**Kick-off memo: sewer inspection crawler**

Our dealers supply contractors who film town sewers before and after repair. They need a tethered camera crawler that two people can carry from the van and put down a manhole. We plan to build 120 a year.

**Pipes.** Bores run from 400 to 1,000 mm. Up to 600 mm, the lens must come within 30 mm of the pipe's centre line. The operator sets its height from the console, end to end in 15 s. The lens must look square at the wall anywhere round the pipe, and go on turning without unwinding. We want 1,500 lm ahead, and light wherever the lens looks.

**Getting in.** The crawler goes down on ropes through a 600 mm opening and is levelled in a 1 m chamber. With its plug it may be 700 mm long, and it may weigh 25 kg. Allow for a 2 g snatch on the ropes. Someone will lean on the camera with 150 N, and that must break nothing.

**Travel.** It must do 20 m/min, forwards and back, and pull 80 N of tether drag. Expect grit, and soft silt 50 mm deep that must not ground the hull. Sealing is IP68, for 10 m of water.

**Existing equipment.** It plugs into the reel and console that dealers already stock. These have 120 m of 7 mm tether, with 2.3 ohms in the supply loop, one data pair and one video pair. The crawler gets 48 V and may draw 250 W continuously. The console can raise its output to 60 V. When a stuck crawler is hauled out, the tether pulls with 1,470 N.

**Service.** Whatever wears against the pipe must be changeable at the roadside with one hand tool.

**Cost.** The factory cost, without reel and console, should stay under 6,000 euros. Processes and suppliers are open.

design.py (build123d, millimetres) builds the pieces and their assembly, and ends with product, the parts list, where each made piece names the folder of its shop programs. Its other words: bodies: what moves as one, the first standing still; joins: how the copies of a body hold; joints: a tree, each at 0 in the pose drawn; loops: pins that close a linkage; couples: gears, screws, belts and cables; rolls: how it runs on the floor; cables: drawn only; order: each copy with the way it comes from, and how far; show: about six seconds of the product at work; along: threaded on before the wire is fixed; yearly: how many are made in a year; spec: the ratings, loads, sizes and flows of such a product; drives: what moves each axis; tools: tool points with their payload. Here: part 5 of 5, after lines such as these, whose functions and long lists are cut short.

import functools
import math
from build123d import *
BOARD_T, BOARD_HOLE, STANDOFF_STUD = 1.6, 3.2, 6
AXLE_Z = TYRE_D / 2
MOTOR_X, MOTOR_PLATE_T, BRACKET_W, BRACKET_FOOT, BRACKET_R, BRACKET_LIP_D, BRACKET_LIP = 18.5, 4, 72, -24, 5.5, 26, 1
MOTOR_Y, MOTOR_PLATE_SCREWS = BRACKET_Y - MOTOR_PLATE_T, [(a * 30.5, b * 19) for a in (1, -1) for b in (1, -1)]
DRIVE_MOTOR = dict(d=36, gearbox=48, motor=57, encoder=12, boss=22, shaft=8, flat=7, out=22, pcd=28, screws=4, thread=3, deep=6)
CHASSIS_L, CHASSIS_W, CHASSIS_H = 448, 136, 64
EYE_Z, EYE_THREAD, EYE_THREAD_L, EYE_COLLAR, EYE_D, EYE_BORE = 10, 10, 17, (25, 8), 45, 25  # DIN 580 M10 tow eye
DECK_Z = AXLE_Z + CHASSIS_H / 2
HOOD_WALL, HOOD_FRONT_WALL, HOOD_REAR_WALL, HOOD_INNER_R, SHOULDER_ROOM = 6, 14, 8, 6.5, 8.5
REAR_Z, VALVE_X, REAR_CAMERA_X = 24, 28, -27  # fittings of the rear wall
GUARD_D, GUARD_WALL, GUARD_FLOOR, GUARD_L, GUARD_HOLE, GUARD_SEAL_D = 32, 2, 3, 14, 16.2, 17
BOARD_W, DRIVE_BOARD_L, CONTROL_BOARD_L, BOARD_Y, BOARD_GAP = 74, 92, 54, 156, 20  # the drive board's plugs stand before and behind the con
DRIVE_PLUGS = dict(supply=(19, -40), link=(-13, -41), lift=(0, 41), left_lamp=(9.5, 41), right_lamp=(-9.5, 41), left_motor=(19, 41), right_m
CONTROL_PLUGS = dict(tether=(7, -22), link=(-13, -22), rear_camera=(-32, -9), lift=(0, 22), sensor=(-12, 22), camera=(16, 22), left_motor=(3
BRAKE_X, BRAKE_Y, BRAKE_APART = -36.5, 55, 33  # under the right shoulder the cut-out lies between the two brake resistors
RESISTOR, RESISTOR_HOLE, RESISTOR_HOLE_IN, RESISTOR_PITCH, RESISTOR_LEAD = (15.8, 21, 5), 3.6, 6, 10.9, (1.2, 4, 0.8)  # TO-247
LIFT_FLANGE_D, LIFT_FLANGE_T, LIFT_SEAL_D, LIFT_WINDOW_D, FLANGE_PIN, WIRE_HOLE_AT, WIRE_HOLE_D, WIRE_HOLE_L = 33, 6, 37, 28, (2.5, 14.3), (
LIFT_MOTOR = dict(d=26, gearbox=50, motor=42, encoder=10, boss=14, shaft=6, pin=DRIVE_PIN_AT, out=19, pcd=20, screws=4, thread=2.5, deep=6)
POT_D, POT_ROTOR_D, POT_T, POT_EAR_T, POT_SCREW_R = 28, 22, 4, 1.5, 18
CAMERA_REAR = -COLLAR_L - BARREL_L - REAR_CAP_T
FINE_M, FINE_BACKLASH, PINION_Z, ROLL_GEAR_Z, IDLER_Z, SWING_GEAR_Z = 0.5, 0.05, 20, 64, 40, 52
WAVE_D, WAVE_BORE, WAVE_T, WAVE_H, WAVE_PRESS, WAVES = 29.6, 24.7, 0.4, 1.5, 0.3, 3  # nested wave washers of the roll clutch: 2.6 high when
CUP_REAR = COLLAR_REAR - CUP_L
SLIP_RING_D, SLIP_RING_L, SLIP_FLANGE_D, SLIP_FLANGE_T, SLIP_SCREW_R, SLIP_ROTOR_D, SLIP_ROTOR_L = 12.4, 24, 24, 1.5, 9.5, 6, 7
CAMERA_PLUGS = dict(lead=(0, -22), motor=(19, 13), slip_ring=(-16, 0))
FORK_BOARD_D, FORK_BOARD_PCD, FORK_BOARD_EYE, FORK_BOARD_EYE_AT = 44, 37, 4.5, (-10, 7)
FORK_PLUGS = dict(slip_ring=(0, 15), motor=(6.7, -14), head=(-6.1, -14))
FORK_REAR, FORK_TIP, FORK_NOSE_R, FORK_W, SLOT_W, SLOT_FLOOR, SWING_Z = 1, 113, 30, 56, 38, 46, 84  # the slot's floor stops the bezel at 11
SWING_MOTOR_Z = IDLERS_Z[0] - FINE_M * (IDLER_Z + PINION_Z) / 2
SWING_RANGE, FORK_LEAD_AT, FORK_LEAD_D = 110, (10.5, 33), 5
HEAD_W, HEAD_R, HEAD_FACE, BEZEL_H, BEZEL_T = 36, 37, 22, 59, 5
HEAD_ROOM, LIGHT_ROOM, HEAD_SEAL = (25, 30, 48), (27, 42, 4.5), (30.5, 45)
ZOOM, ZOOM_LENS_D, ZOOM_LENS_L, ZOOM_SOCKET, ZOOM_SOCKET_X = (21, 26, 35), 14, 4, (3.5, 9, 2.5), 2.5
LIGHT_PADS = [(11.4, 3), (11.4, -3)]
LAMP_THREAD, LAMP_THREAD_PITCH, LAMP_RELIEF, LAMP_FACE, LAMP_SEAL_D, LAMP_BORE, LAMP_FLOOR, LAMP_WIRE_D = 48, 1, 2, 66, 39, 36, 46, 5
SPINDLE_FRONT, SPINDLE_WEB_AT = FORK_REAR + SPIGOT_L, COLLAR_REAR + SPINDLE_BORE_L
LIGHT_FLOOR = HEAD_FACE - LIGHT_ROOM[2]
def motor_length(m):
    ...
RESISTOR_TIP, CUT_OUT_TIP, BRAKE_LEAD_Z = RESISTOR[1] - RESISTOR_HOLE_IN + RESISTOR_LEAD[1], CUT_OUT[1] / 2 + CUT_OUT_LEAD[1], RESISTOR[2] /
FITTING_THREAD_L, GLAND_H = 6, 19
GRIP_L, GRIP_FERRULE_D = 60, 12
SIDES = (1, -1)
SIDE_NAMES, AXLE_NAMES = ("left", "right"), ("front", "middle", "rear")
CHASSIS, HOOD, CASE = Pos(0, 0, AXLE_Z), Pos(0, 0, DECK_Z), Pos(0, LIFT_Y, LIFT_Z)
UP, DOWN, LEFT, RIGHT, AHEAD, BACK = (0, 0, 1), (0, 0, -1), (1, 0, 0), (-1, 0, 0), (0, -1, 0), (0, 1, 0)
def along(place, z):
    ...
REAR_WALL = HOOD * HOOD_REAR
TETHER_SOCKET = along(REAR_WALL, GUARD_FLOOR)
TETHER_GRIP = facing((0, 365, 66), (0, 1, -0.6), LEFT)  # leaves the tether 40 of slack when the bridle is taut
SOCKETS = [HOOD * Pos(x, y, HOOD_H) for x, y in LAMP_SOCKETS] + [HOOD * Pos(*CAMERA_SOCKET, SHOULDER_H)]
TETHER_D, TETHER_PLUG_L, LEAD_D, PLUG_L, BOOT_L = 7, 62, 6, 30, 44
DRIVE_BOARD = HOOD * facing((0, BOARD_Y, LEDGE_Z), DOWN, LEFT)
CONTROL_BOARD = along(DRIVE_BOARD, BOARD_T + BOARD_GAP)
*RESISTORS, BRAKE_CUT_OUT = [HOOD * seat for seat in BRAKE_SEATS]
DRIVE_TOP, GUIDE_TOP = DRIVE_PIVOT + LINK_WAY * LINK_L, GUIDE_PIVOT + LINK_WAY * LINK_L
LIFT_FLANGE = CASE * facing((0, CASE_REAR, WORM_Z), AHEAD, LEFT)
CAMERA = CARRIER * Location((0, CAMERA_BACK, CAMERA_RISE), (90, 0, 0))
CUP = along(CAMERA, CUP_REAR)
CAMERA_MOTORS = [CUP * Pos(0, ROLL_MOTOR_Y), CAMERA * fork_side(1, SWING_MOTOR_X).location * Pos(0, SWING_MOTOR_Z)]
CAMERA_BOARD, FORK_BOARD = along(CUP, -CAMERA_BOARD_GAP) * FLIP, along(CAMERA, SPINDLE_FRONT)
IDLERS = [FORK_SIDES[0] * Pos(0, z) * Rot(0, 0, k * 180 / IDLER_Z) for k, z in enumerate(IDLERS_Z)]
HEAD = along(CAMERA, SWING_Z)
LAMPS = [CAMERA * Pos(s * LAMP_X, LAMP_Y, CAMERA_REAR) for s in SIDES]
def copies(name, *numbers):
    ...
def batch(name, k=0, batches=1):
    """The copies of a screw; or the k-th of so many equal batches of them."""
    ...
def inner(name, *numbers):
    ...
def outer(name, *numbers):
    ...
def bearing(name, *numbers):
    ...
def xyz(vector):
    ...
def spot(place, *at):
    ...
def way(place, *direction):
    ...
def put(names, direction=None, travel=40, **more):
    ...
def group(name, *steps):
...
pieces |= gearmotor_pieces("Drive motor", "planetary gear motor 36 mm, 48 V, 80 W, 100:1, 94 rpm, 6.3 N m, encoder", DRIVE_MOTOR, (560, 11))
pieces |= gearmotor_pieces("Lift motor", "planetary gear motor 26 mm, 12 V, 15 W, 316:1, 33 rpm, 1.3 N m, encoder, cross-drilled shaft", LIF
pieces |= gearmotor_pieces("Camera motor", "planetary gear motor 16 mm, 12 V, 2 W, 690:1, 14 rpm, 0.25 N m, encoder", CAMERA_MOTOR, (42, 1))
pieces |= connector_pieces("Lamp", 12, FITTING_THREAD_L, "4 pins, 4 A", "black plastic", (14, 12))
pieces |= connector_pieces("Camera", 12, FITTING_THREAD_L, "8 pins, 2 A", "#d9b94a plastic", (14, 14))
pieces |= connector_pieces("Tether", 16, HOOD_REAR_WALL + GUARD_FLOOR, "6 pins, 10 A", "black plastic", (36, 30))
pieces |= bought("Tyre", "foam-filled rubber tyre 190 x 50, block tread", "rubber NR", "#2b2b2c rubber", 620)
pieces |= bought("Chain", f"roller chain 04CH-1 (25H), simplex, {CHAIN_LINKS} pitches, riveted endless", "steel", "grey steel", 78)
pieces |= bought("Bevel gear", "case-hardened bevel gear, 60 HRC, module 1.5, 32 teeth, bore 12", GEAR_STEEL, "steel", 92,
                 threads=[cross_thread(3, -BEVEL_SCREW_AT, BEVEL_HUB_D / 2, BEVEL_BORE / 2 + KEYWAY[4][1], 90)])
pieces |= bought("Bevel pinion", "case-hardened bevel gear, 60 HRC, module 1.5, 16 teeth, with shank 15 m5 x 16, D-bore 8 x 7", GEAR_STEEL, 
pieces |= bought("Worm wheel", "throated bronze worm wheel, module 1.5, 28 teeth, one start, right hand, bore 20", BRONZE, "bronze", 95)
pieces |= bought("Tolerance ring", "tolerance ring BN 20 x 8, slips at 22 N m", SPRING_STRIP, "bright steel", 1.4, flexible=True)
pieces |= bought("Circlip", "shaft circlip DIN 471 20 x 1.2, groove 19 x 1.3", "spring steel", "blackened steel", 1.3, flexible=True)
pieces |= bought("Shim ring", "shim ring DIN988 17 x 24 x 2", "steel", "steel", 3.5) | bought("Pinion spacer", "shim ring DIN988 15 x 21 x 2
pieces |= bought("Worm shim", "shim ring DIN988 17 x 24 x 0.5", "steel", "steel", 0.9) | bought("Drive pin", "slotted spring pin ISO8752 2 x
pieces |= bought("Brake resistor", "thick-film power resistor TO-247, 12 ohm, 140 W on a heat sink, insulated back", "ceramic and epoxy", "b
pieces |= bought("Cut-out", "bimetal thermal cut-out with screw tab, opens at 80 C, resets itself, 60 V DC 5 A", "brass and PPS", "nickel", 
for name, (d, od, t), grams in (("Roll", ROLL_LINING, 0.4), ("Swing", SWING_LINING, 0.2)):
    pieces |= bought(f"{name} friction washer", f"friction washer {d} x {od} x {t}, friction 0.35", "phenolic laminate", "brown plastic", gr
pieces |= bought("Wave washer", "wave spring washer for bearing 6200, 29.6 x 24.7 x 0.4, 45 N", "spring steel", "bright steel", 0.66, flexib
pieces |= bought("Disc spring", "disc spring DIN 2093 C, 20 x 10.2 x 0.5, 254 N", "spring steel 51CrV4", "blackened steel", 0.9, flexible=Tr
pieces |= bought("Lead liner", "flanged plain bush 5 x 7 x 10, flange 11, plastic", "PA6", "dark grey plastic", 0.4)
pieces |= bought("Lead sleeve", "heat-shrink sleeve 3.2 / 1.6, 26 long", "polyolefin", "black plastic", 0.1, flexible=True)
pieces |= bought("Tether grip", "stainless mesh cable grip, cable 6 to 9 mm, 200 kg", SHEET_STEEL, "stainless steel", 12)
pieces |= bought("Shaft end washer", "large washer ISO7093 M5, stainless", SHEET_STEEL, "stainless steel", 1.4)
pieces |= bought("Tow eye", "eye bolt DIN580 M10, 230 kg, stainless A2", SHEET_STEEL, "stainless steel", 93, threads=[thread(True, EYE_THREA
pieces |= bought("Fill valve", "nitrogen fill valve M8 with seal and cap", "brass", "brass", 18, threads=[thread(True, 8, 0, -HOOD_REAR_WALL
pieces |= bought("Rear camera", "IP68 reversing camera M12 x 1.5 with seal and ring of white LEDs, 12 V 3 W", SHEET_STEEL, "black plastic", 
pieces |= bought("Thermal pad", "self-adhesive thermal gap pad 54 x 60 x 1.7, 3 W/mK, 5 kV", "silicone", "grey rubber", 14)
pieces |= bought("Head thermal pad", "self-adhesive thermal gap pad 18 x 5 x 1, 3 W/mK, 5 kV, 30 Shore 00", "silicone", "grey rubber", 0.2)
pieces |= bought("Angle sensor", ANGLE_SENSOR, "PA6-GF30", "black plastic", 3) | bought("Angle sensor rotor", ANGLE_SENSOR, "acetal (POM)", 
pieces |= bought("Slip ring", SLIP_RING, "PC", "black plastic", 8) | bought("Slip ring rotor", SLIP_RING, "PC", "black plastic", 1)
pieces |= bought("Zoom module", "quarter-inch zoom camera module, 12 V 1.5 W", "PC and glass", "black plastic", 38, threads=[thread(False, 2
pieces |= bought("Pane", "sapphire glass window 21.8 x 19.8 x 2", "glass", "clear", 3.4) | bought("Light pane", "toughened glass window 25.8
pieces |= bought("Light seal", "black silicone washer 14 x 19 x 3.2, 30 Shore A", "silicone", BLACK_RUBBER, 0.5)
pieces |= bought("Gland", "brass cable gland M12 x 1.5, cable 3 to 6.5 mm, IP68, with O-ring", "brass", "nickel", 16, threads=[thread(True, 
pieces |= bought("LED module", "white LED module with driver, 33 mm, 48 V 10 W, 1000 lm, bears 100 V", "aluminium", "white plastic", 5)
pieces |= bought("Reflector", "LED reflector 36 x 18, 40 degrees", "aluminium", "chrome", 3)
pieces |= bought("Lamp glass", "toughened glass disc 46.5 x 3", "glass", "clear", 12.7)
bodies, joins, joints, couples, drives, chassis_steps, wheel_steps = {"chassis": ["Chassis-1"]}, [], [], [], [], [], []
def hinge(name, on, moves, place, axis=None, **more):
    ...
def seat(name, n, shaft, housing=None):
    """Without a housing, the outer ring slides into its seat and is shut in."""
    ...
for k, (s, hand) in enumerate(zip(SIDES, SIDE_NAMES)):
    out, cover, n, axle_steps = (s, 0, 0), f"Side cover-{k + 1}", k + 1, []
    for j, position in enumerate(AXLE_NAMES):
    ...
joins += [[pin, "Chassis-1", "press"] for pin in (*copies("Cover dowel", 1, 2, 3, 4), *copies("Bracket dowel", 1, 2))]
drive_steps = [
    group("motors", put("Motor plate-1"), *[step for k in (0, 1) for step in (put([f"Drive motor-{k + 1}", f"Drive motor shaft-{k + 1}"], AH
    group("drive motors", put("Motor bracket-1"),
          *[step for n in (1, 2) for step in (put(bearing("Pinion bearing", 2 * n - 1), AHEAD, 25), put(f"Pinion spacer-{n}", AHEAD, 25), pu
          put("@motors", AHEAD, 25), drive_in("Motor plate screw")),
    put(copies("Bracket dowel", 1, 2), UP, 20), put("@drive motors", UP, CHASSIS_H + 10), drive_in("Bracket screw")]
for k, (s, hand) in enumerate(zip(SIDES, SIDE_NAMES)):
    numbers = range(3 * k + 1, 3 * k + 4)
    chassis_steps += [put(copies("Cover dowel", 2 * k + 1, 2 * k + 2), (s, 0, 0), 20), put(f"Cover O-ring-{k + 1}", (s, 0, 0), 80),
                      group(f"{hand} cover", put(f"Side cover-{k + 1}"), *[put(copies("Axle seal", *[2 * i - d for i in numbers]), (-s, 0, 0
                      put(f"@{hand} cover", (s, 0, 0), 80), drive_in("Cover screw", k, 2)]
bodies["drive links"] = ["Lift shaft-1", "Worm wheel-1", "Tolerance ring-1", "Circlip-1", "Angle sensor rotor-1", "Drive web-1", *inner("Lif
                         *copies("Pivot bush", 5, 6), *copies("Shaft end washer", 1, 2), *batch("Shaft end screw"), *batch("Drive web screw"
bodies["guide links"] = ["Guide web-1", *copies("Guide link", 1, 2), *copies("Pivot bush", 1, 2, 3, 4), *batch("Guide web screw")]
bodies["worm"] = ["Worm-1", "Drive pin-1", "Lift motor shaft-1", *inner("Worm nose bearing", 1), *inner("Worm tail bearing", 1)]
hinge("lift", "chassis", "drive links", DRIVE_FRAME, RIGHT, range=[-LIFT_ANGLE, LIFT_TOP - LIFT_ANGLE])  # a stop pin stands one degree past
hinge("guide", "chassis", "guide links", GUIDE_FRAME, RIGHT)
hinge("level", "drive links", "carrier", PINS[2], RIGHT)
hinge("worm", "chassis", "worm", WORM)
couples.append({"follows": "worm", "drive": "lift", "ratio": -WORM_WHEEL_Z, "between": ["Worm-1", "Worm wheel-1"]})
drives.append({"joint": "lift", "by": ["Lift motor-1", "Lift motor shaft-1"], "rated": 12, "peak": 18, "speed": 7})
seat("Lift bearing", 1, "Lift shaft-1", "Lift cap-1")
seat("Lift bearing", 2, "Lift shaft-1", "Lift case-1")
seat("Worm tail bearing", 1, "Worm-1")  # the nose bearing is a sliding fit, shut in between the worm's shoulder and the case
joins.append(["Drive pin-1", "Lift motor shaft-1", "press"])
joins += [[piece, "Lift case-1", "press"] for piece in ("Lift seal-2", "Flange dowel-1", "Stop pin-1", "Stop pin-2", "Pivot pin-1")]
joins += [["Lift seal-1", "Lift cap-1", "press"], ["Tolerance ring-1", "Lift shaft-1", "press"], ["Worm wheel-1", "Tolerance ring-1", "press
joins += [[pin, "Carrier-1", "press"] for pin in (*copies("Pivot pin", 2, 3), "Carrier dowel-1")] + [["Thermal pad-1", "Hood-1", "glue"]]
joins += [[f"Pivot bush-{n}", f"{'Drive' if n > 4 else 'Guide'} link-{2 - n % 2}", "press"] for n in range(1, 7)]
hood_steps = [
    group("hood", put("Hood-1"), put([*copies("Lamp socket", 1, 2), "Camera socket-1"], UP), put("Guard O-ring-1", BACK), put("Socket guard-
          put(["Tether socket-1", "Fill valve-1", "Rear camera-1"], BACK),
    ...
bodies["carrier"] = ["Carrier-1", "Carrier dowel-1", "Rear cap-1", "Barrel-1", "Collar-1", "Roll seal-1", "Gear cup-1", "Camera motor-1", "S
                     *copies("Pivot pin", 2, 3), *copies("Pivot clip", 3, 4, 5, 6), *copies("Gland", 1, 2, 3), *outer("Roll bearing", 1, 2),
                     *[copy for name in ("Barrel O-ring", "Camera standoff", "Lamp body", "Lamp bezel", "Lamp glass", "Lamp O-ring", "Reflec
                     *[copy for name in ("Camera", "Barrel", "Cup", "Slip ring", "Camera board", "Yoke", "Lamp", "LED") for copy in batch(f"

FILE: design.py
bodies["fork"] = ["Fork-1", "Spindle-1", "Roll spacer-1", "Roll gear-1", "Roll friction washer-1", "Clutch plate-1", *copies("Wave washer", *range(1, WAVES + 1)), "Slip ring rotor-1",
                  "Fork board-1", *batch("Fork board screw"), "Fork O-ring-1", "Camera motor-2", *inner("Roll bearing", 1, 2), *outer("Swing bearing", 1, 2), *copies("Swing seal", 1, 2),
                  *copies("Cheek", 1, 2), *copies("Cheek O-ring", 1, 2), *copies("Idler pin", 1, 2), *batch("Camera motor screw", 1, 2), *batch("Clutch plate screw"), *batch("Fork screw"), *batch("Cheek screw")]
bodies["head"] = ["Head-1", "Gear trunnion-1", "Swing gear-1", "Clutch cap-1", "Swing clutch screw-1", "Lead trunnion-1", "Lead liner-1", "Zoom module-1", "Light board-1", "Head O-ring-1", "Pane-1", "Head bezel-1",
                  "Swing friction washer-1", "Light seal-1", *copies("Light pane", 1, 2), *copies("Head thermal pad", 1, 2),
                  *inner("Swing bearing", 1, 2), *copies("Disc spring", 1, 2), *copies("Spigot O-ring", 1, 2), *batch("Zoom screw"), *batch("Light board screw"), *batch("Bezel screw")]
hinge("camera roll", "carrier", "fork", CAMERA)
hinge("swing", "fork", "head", HEAD, LEFT, range=[-SWING_RANGE, SWING_RANGE])
for n, (axis, on) in enumerate((("roll", "carrier"), ("swing", "fork")), 1):
    bodies[f"{axis} pinion"] = [f"Pinion-{n}", f"Pinion set screw-{n}", f"Camera motor shaft-{n}"]
    bodies[f"idler {n}"] = [f"Idler-{n}"]
    hinge(f"{axis} motor", on, f"{axis} pinion", CAMERA_MOTORS[n - 1])
    hinge(f"idler {n}", "fork", f"idler {n}", IDLERS[n - 1])
    trunnion = ("Gear trunnion-1", "Lead trunnion-1")[n - 1]
    seat("Roll bearing", n, "Spindle-1", "Collar-1")
    seat("Swing bearing", n, trunnion, "Fork-1")
    joins += [[trunnion, "Head-1", "press"], [f"Idler pin-{n}", "Fork-1", "press"], [f"Swing seal-{n}", "Fork-1", "press"]]

joins += [["Roll seal-1", "Collar-1", "press"], ["Lead liner-1", "Lead trunnion-1", "press"], ["Slip ring rotor-1", "Spindle-1", "glue"]]  # the rotor with silicone
joins += [[f"{axis} friction washer-1", f"{axis} gear-1", "glue"] for axis in ("Roll", "Swing")] + [[glass, "Head bezel-1", "glue"] for glass in ("Pane-1", *copies("Light pane", 1, 2))]
joins += [[pad, "Head-1", "glue"] for pad in copies("Head thermal pad", 1, 2)]
couples += [{"follows": "roll motor", "drive": "camera roll", "ratio": -ROLL_GEAR_Z / PINION_Z, "between": ["Pinion-1", "Roll gear-1"]},
            {"follows": "idler 2", "drive": "swing", "ratio": -SWING_GEAR_Z / IDLER_Z, "between": ["Idler-2", "Swing gear-1"]},
            {"follows": "idler 1", "drive": "idler 2", "ratio": -1, "between": ["Idler-1", "Idler-2"]},
            {"follows": "swing motor", "drive": "idler 1", "ratio": -IDLER_Z / PINION_Z, "between": ["Pinion-2", "Idler-1"]}]
drives += [{"joint": "camera roll", "by": ["Camera motor-1", "Camera motor shaft-1"], "rated": 0.75, "peak": 0.9, "speed": 26},
           {"joint": "swing", "by": ["Camera motor-2", "Camera motor shaft-2"], "rated": 0.55, "peak": 0.7, "speed": 32}]

camera_steps = [
    group("camera", put("Collar-1"), put("Roll seal-1", AHEAD, 15), put(bearing("Roll bearing", 1), BACK, 35), put("Roll spacer-1", BACK, 25), put(bearing("Roll bearing", 2), BACK, 20), put("Spindle-1", AHEAD, 50),
          group("roll gear", put("Roll gear-1"), put("Roll friction washer-1", AHEAD, 10)), put("@roll gear", BACK, 20),
          *[put(washer, BACK, 10) for washer in copies("Wave washer", *range(1, WAVES + 1))], put("Clutch plate-1", BACK, 10), drive_in("Clutch plate screw"),
          group("roll drive", put("Gear cup-1"), put(["Camera motor-1", "Camera motor shaft-1"], BACK, 25), drive_in("Camera motor screw", 0, 2), put("Pinion-1", AHEAD, 20), drive_in("Pinion set screw", 0, 2)),
          put("@roll drive", BACK, 25), drive_in("Cup screw"), put(["Slip ring-1", "Slip ring rotor-1"], BACK, 80), drive_in("Slip ring screw"),
          put(copies("Camera standoff", 1, 2), BACK, 55), put("Camera board-1", BACK), drive_in("Camera board screw"), put("Barrel O-ring-1", BACK, 75), put("Barrel-1", BACK, 85),
          group("rear cap", put("Rear cap-1"), put("Barrel O-ring-2", AHEAD, 10), put("Fill valve-2", BACK, 15), put("Gland-3", BACK, 15)), put("@rear cap", BACK, 35), *[drive_in("Barrel screw", k, 8) for k in range(8)],
          group("fork", put("Fork-1"), put(["Camera motor-2", "Camera motor shaft-2"], RIGHT, 75), drive_in("Camera motor screw", 1, 2), put(copies("Idler pin", 1, 2), LEFT, 15),
                put("Swing seal-1", LEFT, 15), put("Swing seal-2", RIGHT, 15), put("Head-1", AHEAD, 75),
                # each trunnion comes with its bearing on it: a stepped drift presses outer ring and spigot home together, against a block in the head's empty room
                group("gear trunnion", put("Gear trunnion-1"), put(bearing("Swing bearing", 1), RIGHT, 20), put("Spigot O-ring-1", RIGHT, 10)), put("@gear trunnion", LEFT, 30),
                group("lead trunnion", put("Lead trunnion-1"), put(bearing("Swing bearing", 2), LEFT, 20), put("Spigot O-ring-2", LEFT, 10), put("Lead liner-1", RIGHT, 25)), put("@lead trunnion", RIGHT, 30),
                group("swing gear", put("Swing gear-1"), put("Swing friction washer-1", RIGHT, 10)), put("@swing gear", LEFT, 15),
                *[put(name, LEFT, 15) for name in (*copies("Disc spring", 1, 2), "Clutch cap-1")], drive_in("Swing clutch screw"),
                put("Idler-2", LEFT, 15), put("Idler-1", LEFT, 15), put("Pinion-2", LEFT, 15), drive_in("Pinion set screw", 1, 2), put(copies("Head thermal pad", 1, 2), AHEAD, 15),
                group("lens", put("Light board-1"), put("Zoom module-1", BACK, 15), drive_in("Zoom screw")), put("@lens", AHEAD, 55), drive_in("Light board screw"),
                put(["Head O-ring-1", "Light seal-1"], AHEAD, 15), group("bezel", put("Head bezel-1"), put(["Pane-1", *copies("Light pane", 1, 2)], AHEAD, 10)), put("@bezel", AHEAD, 15), drive_in("Bezel screw")),
          put("Fork board-1", AHEAD, 15), drive_in("Fork board screw"), put("Fork O-ring-1", AHEAD, 20), put("@fork", AHEAD, 25), *[drive_in("Fork screw", k, 4) for k in range(4)],
          # the fork's two leads are plugged on its board as it comes, and their slack is drawn back before the cheeks go on
          *[step for k, s in enumerate(SIDES) for step in (put(f"Cheek O-ring-{k + 1}", (s, 0, 0), 15), put(f"Cheek-{k + 1}", (s, 0, 0), 20), drive_in("Cheek screw", k, 2))]),
    put("@camera", UP, 20), drive_in("Camera screw"),
    group("lamps", put("Lamp yoke-1"),
          *[step for k, hand in enumerate(SIDE_NAMES) for step in (
              group(f"{hand} lamp", put(f"Lamp body-{k + 1}"), put(f"Gland-{k + 1}", BACK, 15), put(f"LED module-{k + 1}", AHEAD, 30), drive_in("LED screw", k, 2),
                    *[put(f"{name}-{k + 1}", AHEAD, 25) for name in ("Reflector", "Lamp O-ring", "Lamp glass", "Lamp bezel")]),
              put(f"@{hand} lamp", AHEAD, 30), drive_in("Lamp screw", k, 2))]),
    put("@lamps", BACK, 110), drive_in("Yoke screw"), put([*copies("Lamp plug", 1, 2), "Camera plug-1"], UP, 20)]


# ---------------------------------------------------------------- electrics but for the three outer leads and the tether
# 48 V, 5.2 A (7 A peak): from the console through the tether and its socket to the drive board, behind an 8 A fuse. The 58 V suppressor there clamps under
#   the 100 V of every part on this rail. The stop buttons on console and reel drop the tether's relay, and the bridges also switch off when valid data stops coming.
#   The tether's two supply cores are 2 mm2, or 2.3 ohms over its 120 m. The console adds their drop to its 48 V, and gives 60 V at most; the brake chopper holds the rail while it follows a falling load.
# Brake, 2.3 A or 128 W: above 55 V a chopper on the drive board burns off what the motors feed back, through a 3 A fuse, the brake plug and two 12 ohm resistors on the hood.
#   A cut-out in series with them opens at 80 C; if the rail then passes 58 V, the processor shorts the motors' windings, so that they feed nothing back.
# 12 V: three step-down converters on the drive board, each good for 1.25 A and short-circuit proof, so that a flooded camera or a cut lead leaves the crawler driving: one for gate drivers,
#   control board and rear camera (0.4 A), one for the lift and one for the camera. 5 V and 3.3 V, 0.1 A: regulators on the boards that use them.
# Drive motors, 48 V, 2.1 A (3 A peak) each: a transistor bridge on the drive board, which brakes by shorting it. A shunt and comparator switch each bridge off above 3 A;
#   encoders, currents and supply voltage go to the control board.
# Lift motor, 12 V, 0.8 A: a bridge on the drive board that limits it to 1.15 A, or 18 N m at the stop pins; its encoder and the angle sensor go to the control board.
# Lamps, 48 V, 0.21 A each: two 0.5 A fuses and one switch on the drive board, then the lamp sockets and the two black leads.
# Camera, 12 V, 0.7 A, RS-485 and video: control board, camera socket, yellow lead, camera board, which also reads the camera's gas pressure.
#   Its bus has a port and a transceiver of its own, and its video line bears 12 V, so that no short in lead or camera reaches the console's pair or the processor.
# Roll and swing motors, 12 V, 0.1 A (0.4 A at the start), with encoders: twin bridge on the camera board; swing through slip ring and fork board.
#   After a clutch has slipped, the swing finds its zero at its stop, and the roll by the gravity sensor on the fork board.
# Zoom module and light board, 12 V, 0.4 A: camera board, slip ring, fork board, right cheek, hollow trunnion.
# Rear camera with its LEDs, 12 V, 0.25 A, behind a 0.5 A fuse; inclinometer and hull pressure sensor: control board. It talks to the console over one of the tether's pairs,
#   and sends the video balanced, through blocking capacitors, over the other.
def cable(d, finish, *stops):
    """Each stop is a body, a place, and a point and a direction in that place."""
    return {"d": d, "finish": finish, "through": [[body, spot(place, *at), way(place, *Vector(direction).normalized())] for body, place, at, direction in stops]}


def hull(at, direction):
    return "chassis", Location(), at, direction


def plugged(board, at, height, body="chassis"):
    """The end of a lead in an upright plug of a board."""
    return body, board, (*at, BOARD_T + height), DOWN


def to_drive(name, height=7):
    return plugged(DRIVE_BOARD, DRIVE_PLUGS[name], height)


def to_control(name, height=6):
    return plugged(CONTROL_BOARD, CONTROL_PLUGS[name], height)


def to_camera(name):
    return plugged(CAMERA_BOARD, CAMERA_PLUGS[name], 4.3, "carrier")


def to_fork(name, beside=0.0):
    return plugged(FORK_BOARD, (FORK_PLUGS[name][0] + beside, FORK_PLUGS[name][1]), 4.3, "fork")


def in_fork(at, direction):
    return "fork", CAMERA, at, direction


def in_head(at, direction):
    return "head", HEAD, at, direction


def motor_lead(s, k):
    """From a drive motor, through a loop that lets the hood lie beside the chassis while the lead is plugged in; k is 0 for the power and 1 for the encoder."""
    low, step = AXLE_Z + DRIVE_MOTOR["d"] / 2 + 4, 3 * k
    return [hull((s * (MOTOR_X + 2 - 4 * k), MOTOR_LEAD_Y, MOTOR_TOP), UP), hull((s * (26 - step), 27, low + 2), (s * 0.4, 1, 0)), hull((s * (33 - step), 98, low), BACK), hull((s * 22, 109 - step, low), (-s, 0, 0)),
            hull((s * (11 + step), 98, low), AHEAD), hull((s * (14 + step), 62, low + 2), AHEAD), hull((s * (16 + step), 53, low + 11), UP), hull((s * (19 + step), 62, low + 20), BACK)]


def behind_zoom(s, y):
    """Down the gap beside the zoom module and round into the socket on its back."""
    gap, back = s * (ZOOM[0] + HEAD_ROOM[0]) / 4, LIGHT_FLOOR - ZOOM[2] - ZOOM_SOCKET[2]
    return [in_head((gap, y, back), DOWN), in_head(((gap + s * ZOOM_SOCKET_X) / 2, y, back - 4.5), (-s, 0, 0)), in_head((s * ZOOM_SOCKET_X, y, back), UP)]


def brake_lead(k, finish):
    """From a resistor's inner lead along the tub's edge and up to the brake plug."""
    s, (x, y) = SIDES[k], DRIVE_PLUGS["brake"]
    start = Vector(spot(RESISTORS[k], -s * RESISTOR_PITCH / 2, RESISTOR_TIP - 1, BRAKE_LEAD_Z))
    return cable(1.5, finish, hull(start, DOWN), hull((BRAKE_X + 2 + 2 * k, start.Y + 10, DECK_Z - 3), BACK), hull((BRAKE_X + 2 + 2 * k, BOARD_Y - y - 10, DECK_Z - 3), BACK),
                 hull((BRAKE_X + 2 + 2 * k, BOARD_Y - y, DECK_Z + 8), UP), plugged(DRIVE_BOARD, (x - s * 1.25, y), 7))


def lamp_lead(k, via, direction):
    return cable(LEAD_D, BLACK_RUBBER, ("carrier", LAMPS[k], (0, 0, FITTING_THREAD_L), DOWN), ("carrier", LAMPS[k], (0, 0, -GLAND_H), DOWN),
                 ("carrier", Location(), via, direction), ("chassis", SOCKETS[k], (0, 0, PLUG_L), DOWN))


YELLOW, RED, GREY = "#d9b94a plastic", "red plastic", "grey plastic"
MOTOR_LEAD_Y, MOTOR_TOP, LIFT_TAIL = MOTOR_Y - motor_length(DRIVE_MOTOR) + 6, AXLE_Z + 0.85 * DRIVE_MOTOR["d"] / 2, along(LIFT_FLANGE, -motor_length(LIFT_MOTOR))
TETHER_TAIL, SOCKET_TAIL = -HOOD_REAR_WALL - GUARD_FLOOR - 2, -FITTING_THREAD_L - 2
ROTOR_END = CUP_REAR + SLIP_RING_L + SLIP_ROTOR_L
cables = [
    cable(TETHER_D, BLACK_RUBBER, ("chassis", TETHER_SOCKET, (0, 0, TETHER_PLUG_L), UP), hull((0, 335, 118), (0, 0.2, -1)),
          *[("chassis", TETHER_GRIP, (0, 0, z), UP) for z in (0, GRIP_L)], hull((0, 520, TETHER_D / 2), BACK)),
    cable(2.5, "stainless steel", hull((0, CHASSIS_L / 2 + (EYE_D + EYE_BORE) / 2, AXLE_Z + EYE_Z), (0, 1, -0.35)), ("chassis", TETHER_GRIP, (0, (TETHER_D + GRIP_FERRULE_D) / 4, 0), UP)),
    lamp_lead(0, (58, 76, 288), (-0.1, 0.2, -1)),
    lamp_lead(1, (-12, 54, 290), (0.15, 0.15, -1)),
    cable(LEAD_D, YELLOW, ("carrier", CAMERA, (0, 0, CAMERA_REAR + FITTING_THREAD_L), DOWN), ("carrier", CAMERA, (0, 0, CAMERA_REAR - GLAND_H), DOWN),  # 250 long; the folded lift asks 207
          ("carrier", Location(), (-30, 24, 288), (-0.2, 0.45, -0.85)), hull((-14, 78, 240), (0.8, 0.55, -0.25)), hull((24, 83, 225), (0.8, -0.1, -0.6)), ("chassis", SOCKETS[2], (0, 0, BOOT_L), DOWN)),
    cable(3, RED, ("chassis", TETHER_SOCKET, (-1, -2, TETHER_TAIL), DOWN), hull((1, 196, 139), DOWN), hull((10, 196, 130), LEFT), hull((19, 196, 139), UP), to_drive("supply", 10.9)),
    cable(2, GREY, ("chassis", TETHER_SOCKET, (3, 2, TETHER_TAIL), DOWN), hull((-4, 193, 141), DOWN), hull((0, 185, 130), (0.5, -1, 0)), to_control("tether", 7)),
    cable(2, GREY, ("chassis", REAR_WALL, (-REAR_CAMERA_X, 0, -14), DOWN), hull((-28, 191, 141), (0, -0.3, -1)), hull((-31, 174, 129), AHEAD), to_control("rear_camera", 7)),
    cable(2.5, GREY, to_drive("link")[:3] + (UP,), hull((-13, 196, 138), DOWN), hull((-13, 187, 129), AHEAD), to_control("link")),
    brake_lead(0, RED),
    brake_lead(1, GREY),
    *[cable(1.5, RED, ("chassis", place, (s * RESISTOR_PITCH / 2, RESISTOR_TIP, BRAKE_LEAD_Z), BACK), ("chassis", BRAKE_CUT_OUT, (RESISTOR_PITCH / 2, -s * CUT_OUT_TIP, BRAKE_LEAD_Z), (0, s, 0)))
      for s, place in zip(SIDES, RESISTORS)],
    cable(2, RED, ("chassis", LIFT_TAIL, (0, -6, 0), DOWN), to_drive("lift", 6)),
    cable(1.5, GREY, ("chassis", LIFT_TAIL, (0, -11, 5), (0, -1, 0)), hull((0, 109, 131), BACK), hull((0, 126, 130), BACK), to_control("lift")),
    cable(2, GREY, ("chassis", CASE, (WIRE_HOLE_AT[0], 2, POT_D / 2), (0, 1, 0.8)), ("chassis", LIFT_FLANGE, (*WIRE_HOLE_AT, 20), DOWN), ("chassis", LIFT_FLANGE, (*WIRE_HOLE_AT, -HOOD_FRONT_WALL), DOWN),
          hull((-9, 50, 131), BACK), hull((-12, 126, 130), BACK), to_control("sensor")),
    cable(2.5, GREY, ("chassis", SOCKETS[2], (0, 0, SOCKET_TAIL), DOWN), hull((35, 86, 129), (-1, 1, 0)), hull((17, 125, 129), BACK), to_control("camera")),
    *[lead for k, (s, hand) in enumerate(zip(SIDES, SIDE_NAMES)) for lead in (
        cable(2.5, RED, ("chassis", SOCKETS[k], (0, 0, SOCKET_TAIL), DOWN), hull((s * 20, 62, 157), BACK), hull((s * 13, 105, 149), (-s * 0.4, 1, 0)), to_drive(f"{hand}_lamp")),
        cable(2.5, RED, *motor_lead(s, 0), hull((s * 19, 103, 145), (0, 1, 0.2)), to_drive(f"{hand}_motor")),
        cable(2, GREY, *motor_lead(s, 1), hull((s * 32, 139, 130), BACK), to_control(f"{hand}_motor")),
        cable(2.5, RED, ("carrier", LAMPS[k], (0, 0, FITTING_THREAD_L), UP), ("carrier", LAMPS[k], (0, 0, LAMP_FLOOR + BOARD_T), UP)))],
    cable(2.5, GREY, ("carrier", CAMERA, (0, 0, CAMERA_REAR + FITTING_THREAD_L), UP), ("carrier", CAMERA, (0, 0, -86), UP), ("carrier", CAMERA, (0, -11, -76), (0, -1, 0.2)), to_camera("lead")),
    cable(1.5, RED, ("carrier", CAMERA_MOTORS[0], (-5.3, -5.3, -32), (-1, -1, 0)), to_camera("motor")),
    cable(2, GREY, ("carrier", CUP, (0, 0, -5), DOWN), ("carrier", CUP, (0, 0, -19), DOWN), ("carrier", CUP, (8, 0, -27), LEFT), to_camera("slip_ring")),
    cable(2, GREY, in_fork((0, 0, ROTOR_END), UP), in_fork((0, 0, 0), UP), in_fork((*FORK_BOARD_EYE_AT, SPINDLE_FRONT + 1), (-0.3, 0.4, 1)), in_fork((-11, 13, 27), (0.2, 0.4, 1)), in_fork((-5, 15, 32), LEFT), to_fork("slip_ring")),
    cable(1.5, RED, in_fork((-17, -5.3, SWING_MOTOR_Z + 5.3), (0.4, -1, 0.4)), in_fork((-8, -12, 34.5), (1, -0.3, 0)), in_fork((0, -14, 33), (1, 0, -0.4)), to_fork("motor")),
    *[cable(1.5, finish, to_fork("head", k)[:3] + (UP,), *[in_fork((x, k - FORK_LEAD_AT[0], FORK_LEAD_AT[1]), RIGHT) for x in (-19, -25.5)],
            in_fork((-30.5, k - 10, 39), UP), in_fork((-30.5, k + 9, 58), UP), in_fork((-30.5, k, SWING_Z - 6), UP), in_head((-25, k, 0), LEFT), in_head((-16.5, k, 0.5), LEFT), in_head((-11.5, k, -5), DOWN), *behind_zoom(-1, k))
      for k, finish in ((0.8, RED), (-0.8, GREY))],
    *[cable(1.2, finish, in_head((*pad, LIGHT_FLOOR), DOWN), *behind_zoom(1, pad[1])) for pad, finish in zip(LIGHT_PADS, (RED, GREY))],
]

product = {
    "name": "Sewer camera crawler",
    "yearly": 120,
    "pieces": pieces,
    "bodies": bodies,
    "joins": joins,
    "joints": joints,
    "loops": [{"between": ["guide links", "carrier"], "at": xyz(GUIDE_TOP), "axis": xyz(LEFT)}],
    "couples": couples,
    "drives": drives,
    "tools": [{"on": "Head bezel-1", "at": spot(HEAD, 0, 0, HEAD_FACE + BEZEL_T), "payload_kg": 0}],  # the lift's payload is camera and lamps, which are drawn
    "rolls": {"along": xyz(AHEAD), "wheels": [[f"{hand} {position} wheel", f"Tyre-{2 * k + j + 1}"] for k, hand in enumerate(SIDE_NAMES) for j, position in enumerate(AXLE_NAMES[::2])]},
    "cables": cables,
    "order": [put("Chassis-1"), *drive_steps, *chassis_steps, *hood_steps, put("Bumper-1", AHEAD), drive_in("Bumper screw"), put("Bail-1", BACK), drive_in("Bail screw"),
              put("Tow eye-1", BACK, 25), *wheel_steps, *camera_steps,
              put("Tether grip-1", in_place="threaded"), put("Tether plug-1", BACK, 30)],  # the grip goes on the tether before its plug is moulded
    "show": [{"light": True, "seconds": 0.3}, {"move": {"roll": 300}, "seconds": 1.3}, {"move": {"lift": -40}, "seconds": 1}, {"move": {"swing": 85}, "seconds": 0.7},
             {"move": {"camera roll": 360}, "seconds": 1.8}, {"move": {"swing": -40, "lift": 20}, "seconds": 1.1}, {"move": {"swing": 0, "lift": 0, "roll": 0}, "seconds": 1.2}],
    "spec": {"grams": 21000,
             "volts": 48, "watts": 250, "ip": 68,
             "loads": [{"on": "Tow eye-1", "newtons": 1470, "way": xyz(BACK)},  # the tether's 150 kg
                       {"on": "Bumper-1", "newtons": 220, "way": xyz(AHEAD)},  # hanging from the front rope
                       {"on": "Bumper-1", "newtons": 100, "way": xyz(UP)},  # hanging level from both ropes
                       {"on": "Bail-1", "newtons": 220, "way": [0, 0.94, 0.33]},  # hanging from the rear rope
                       {"on": "Fork-1", "newtons": 150, "way": xyz(DOWN)}]},  # a hand leaning on the camera
}
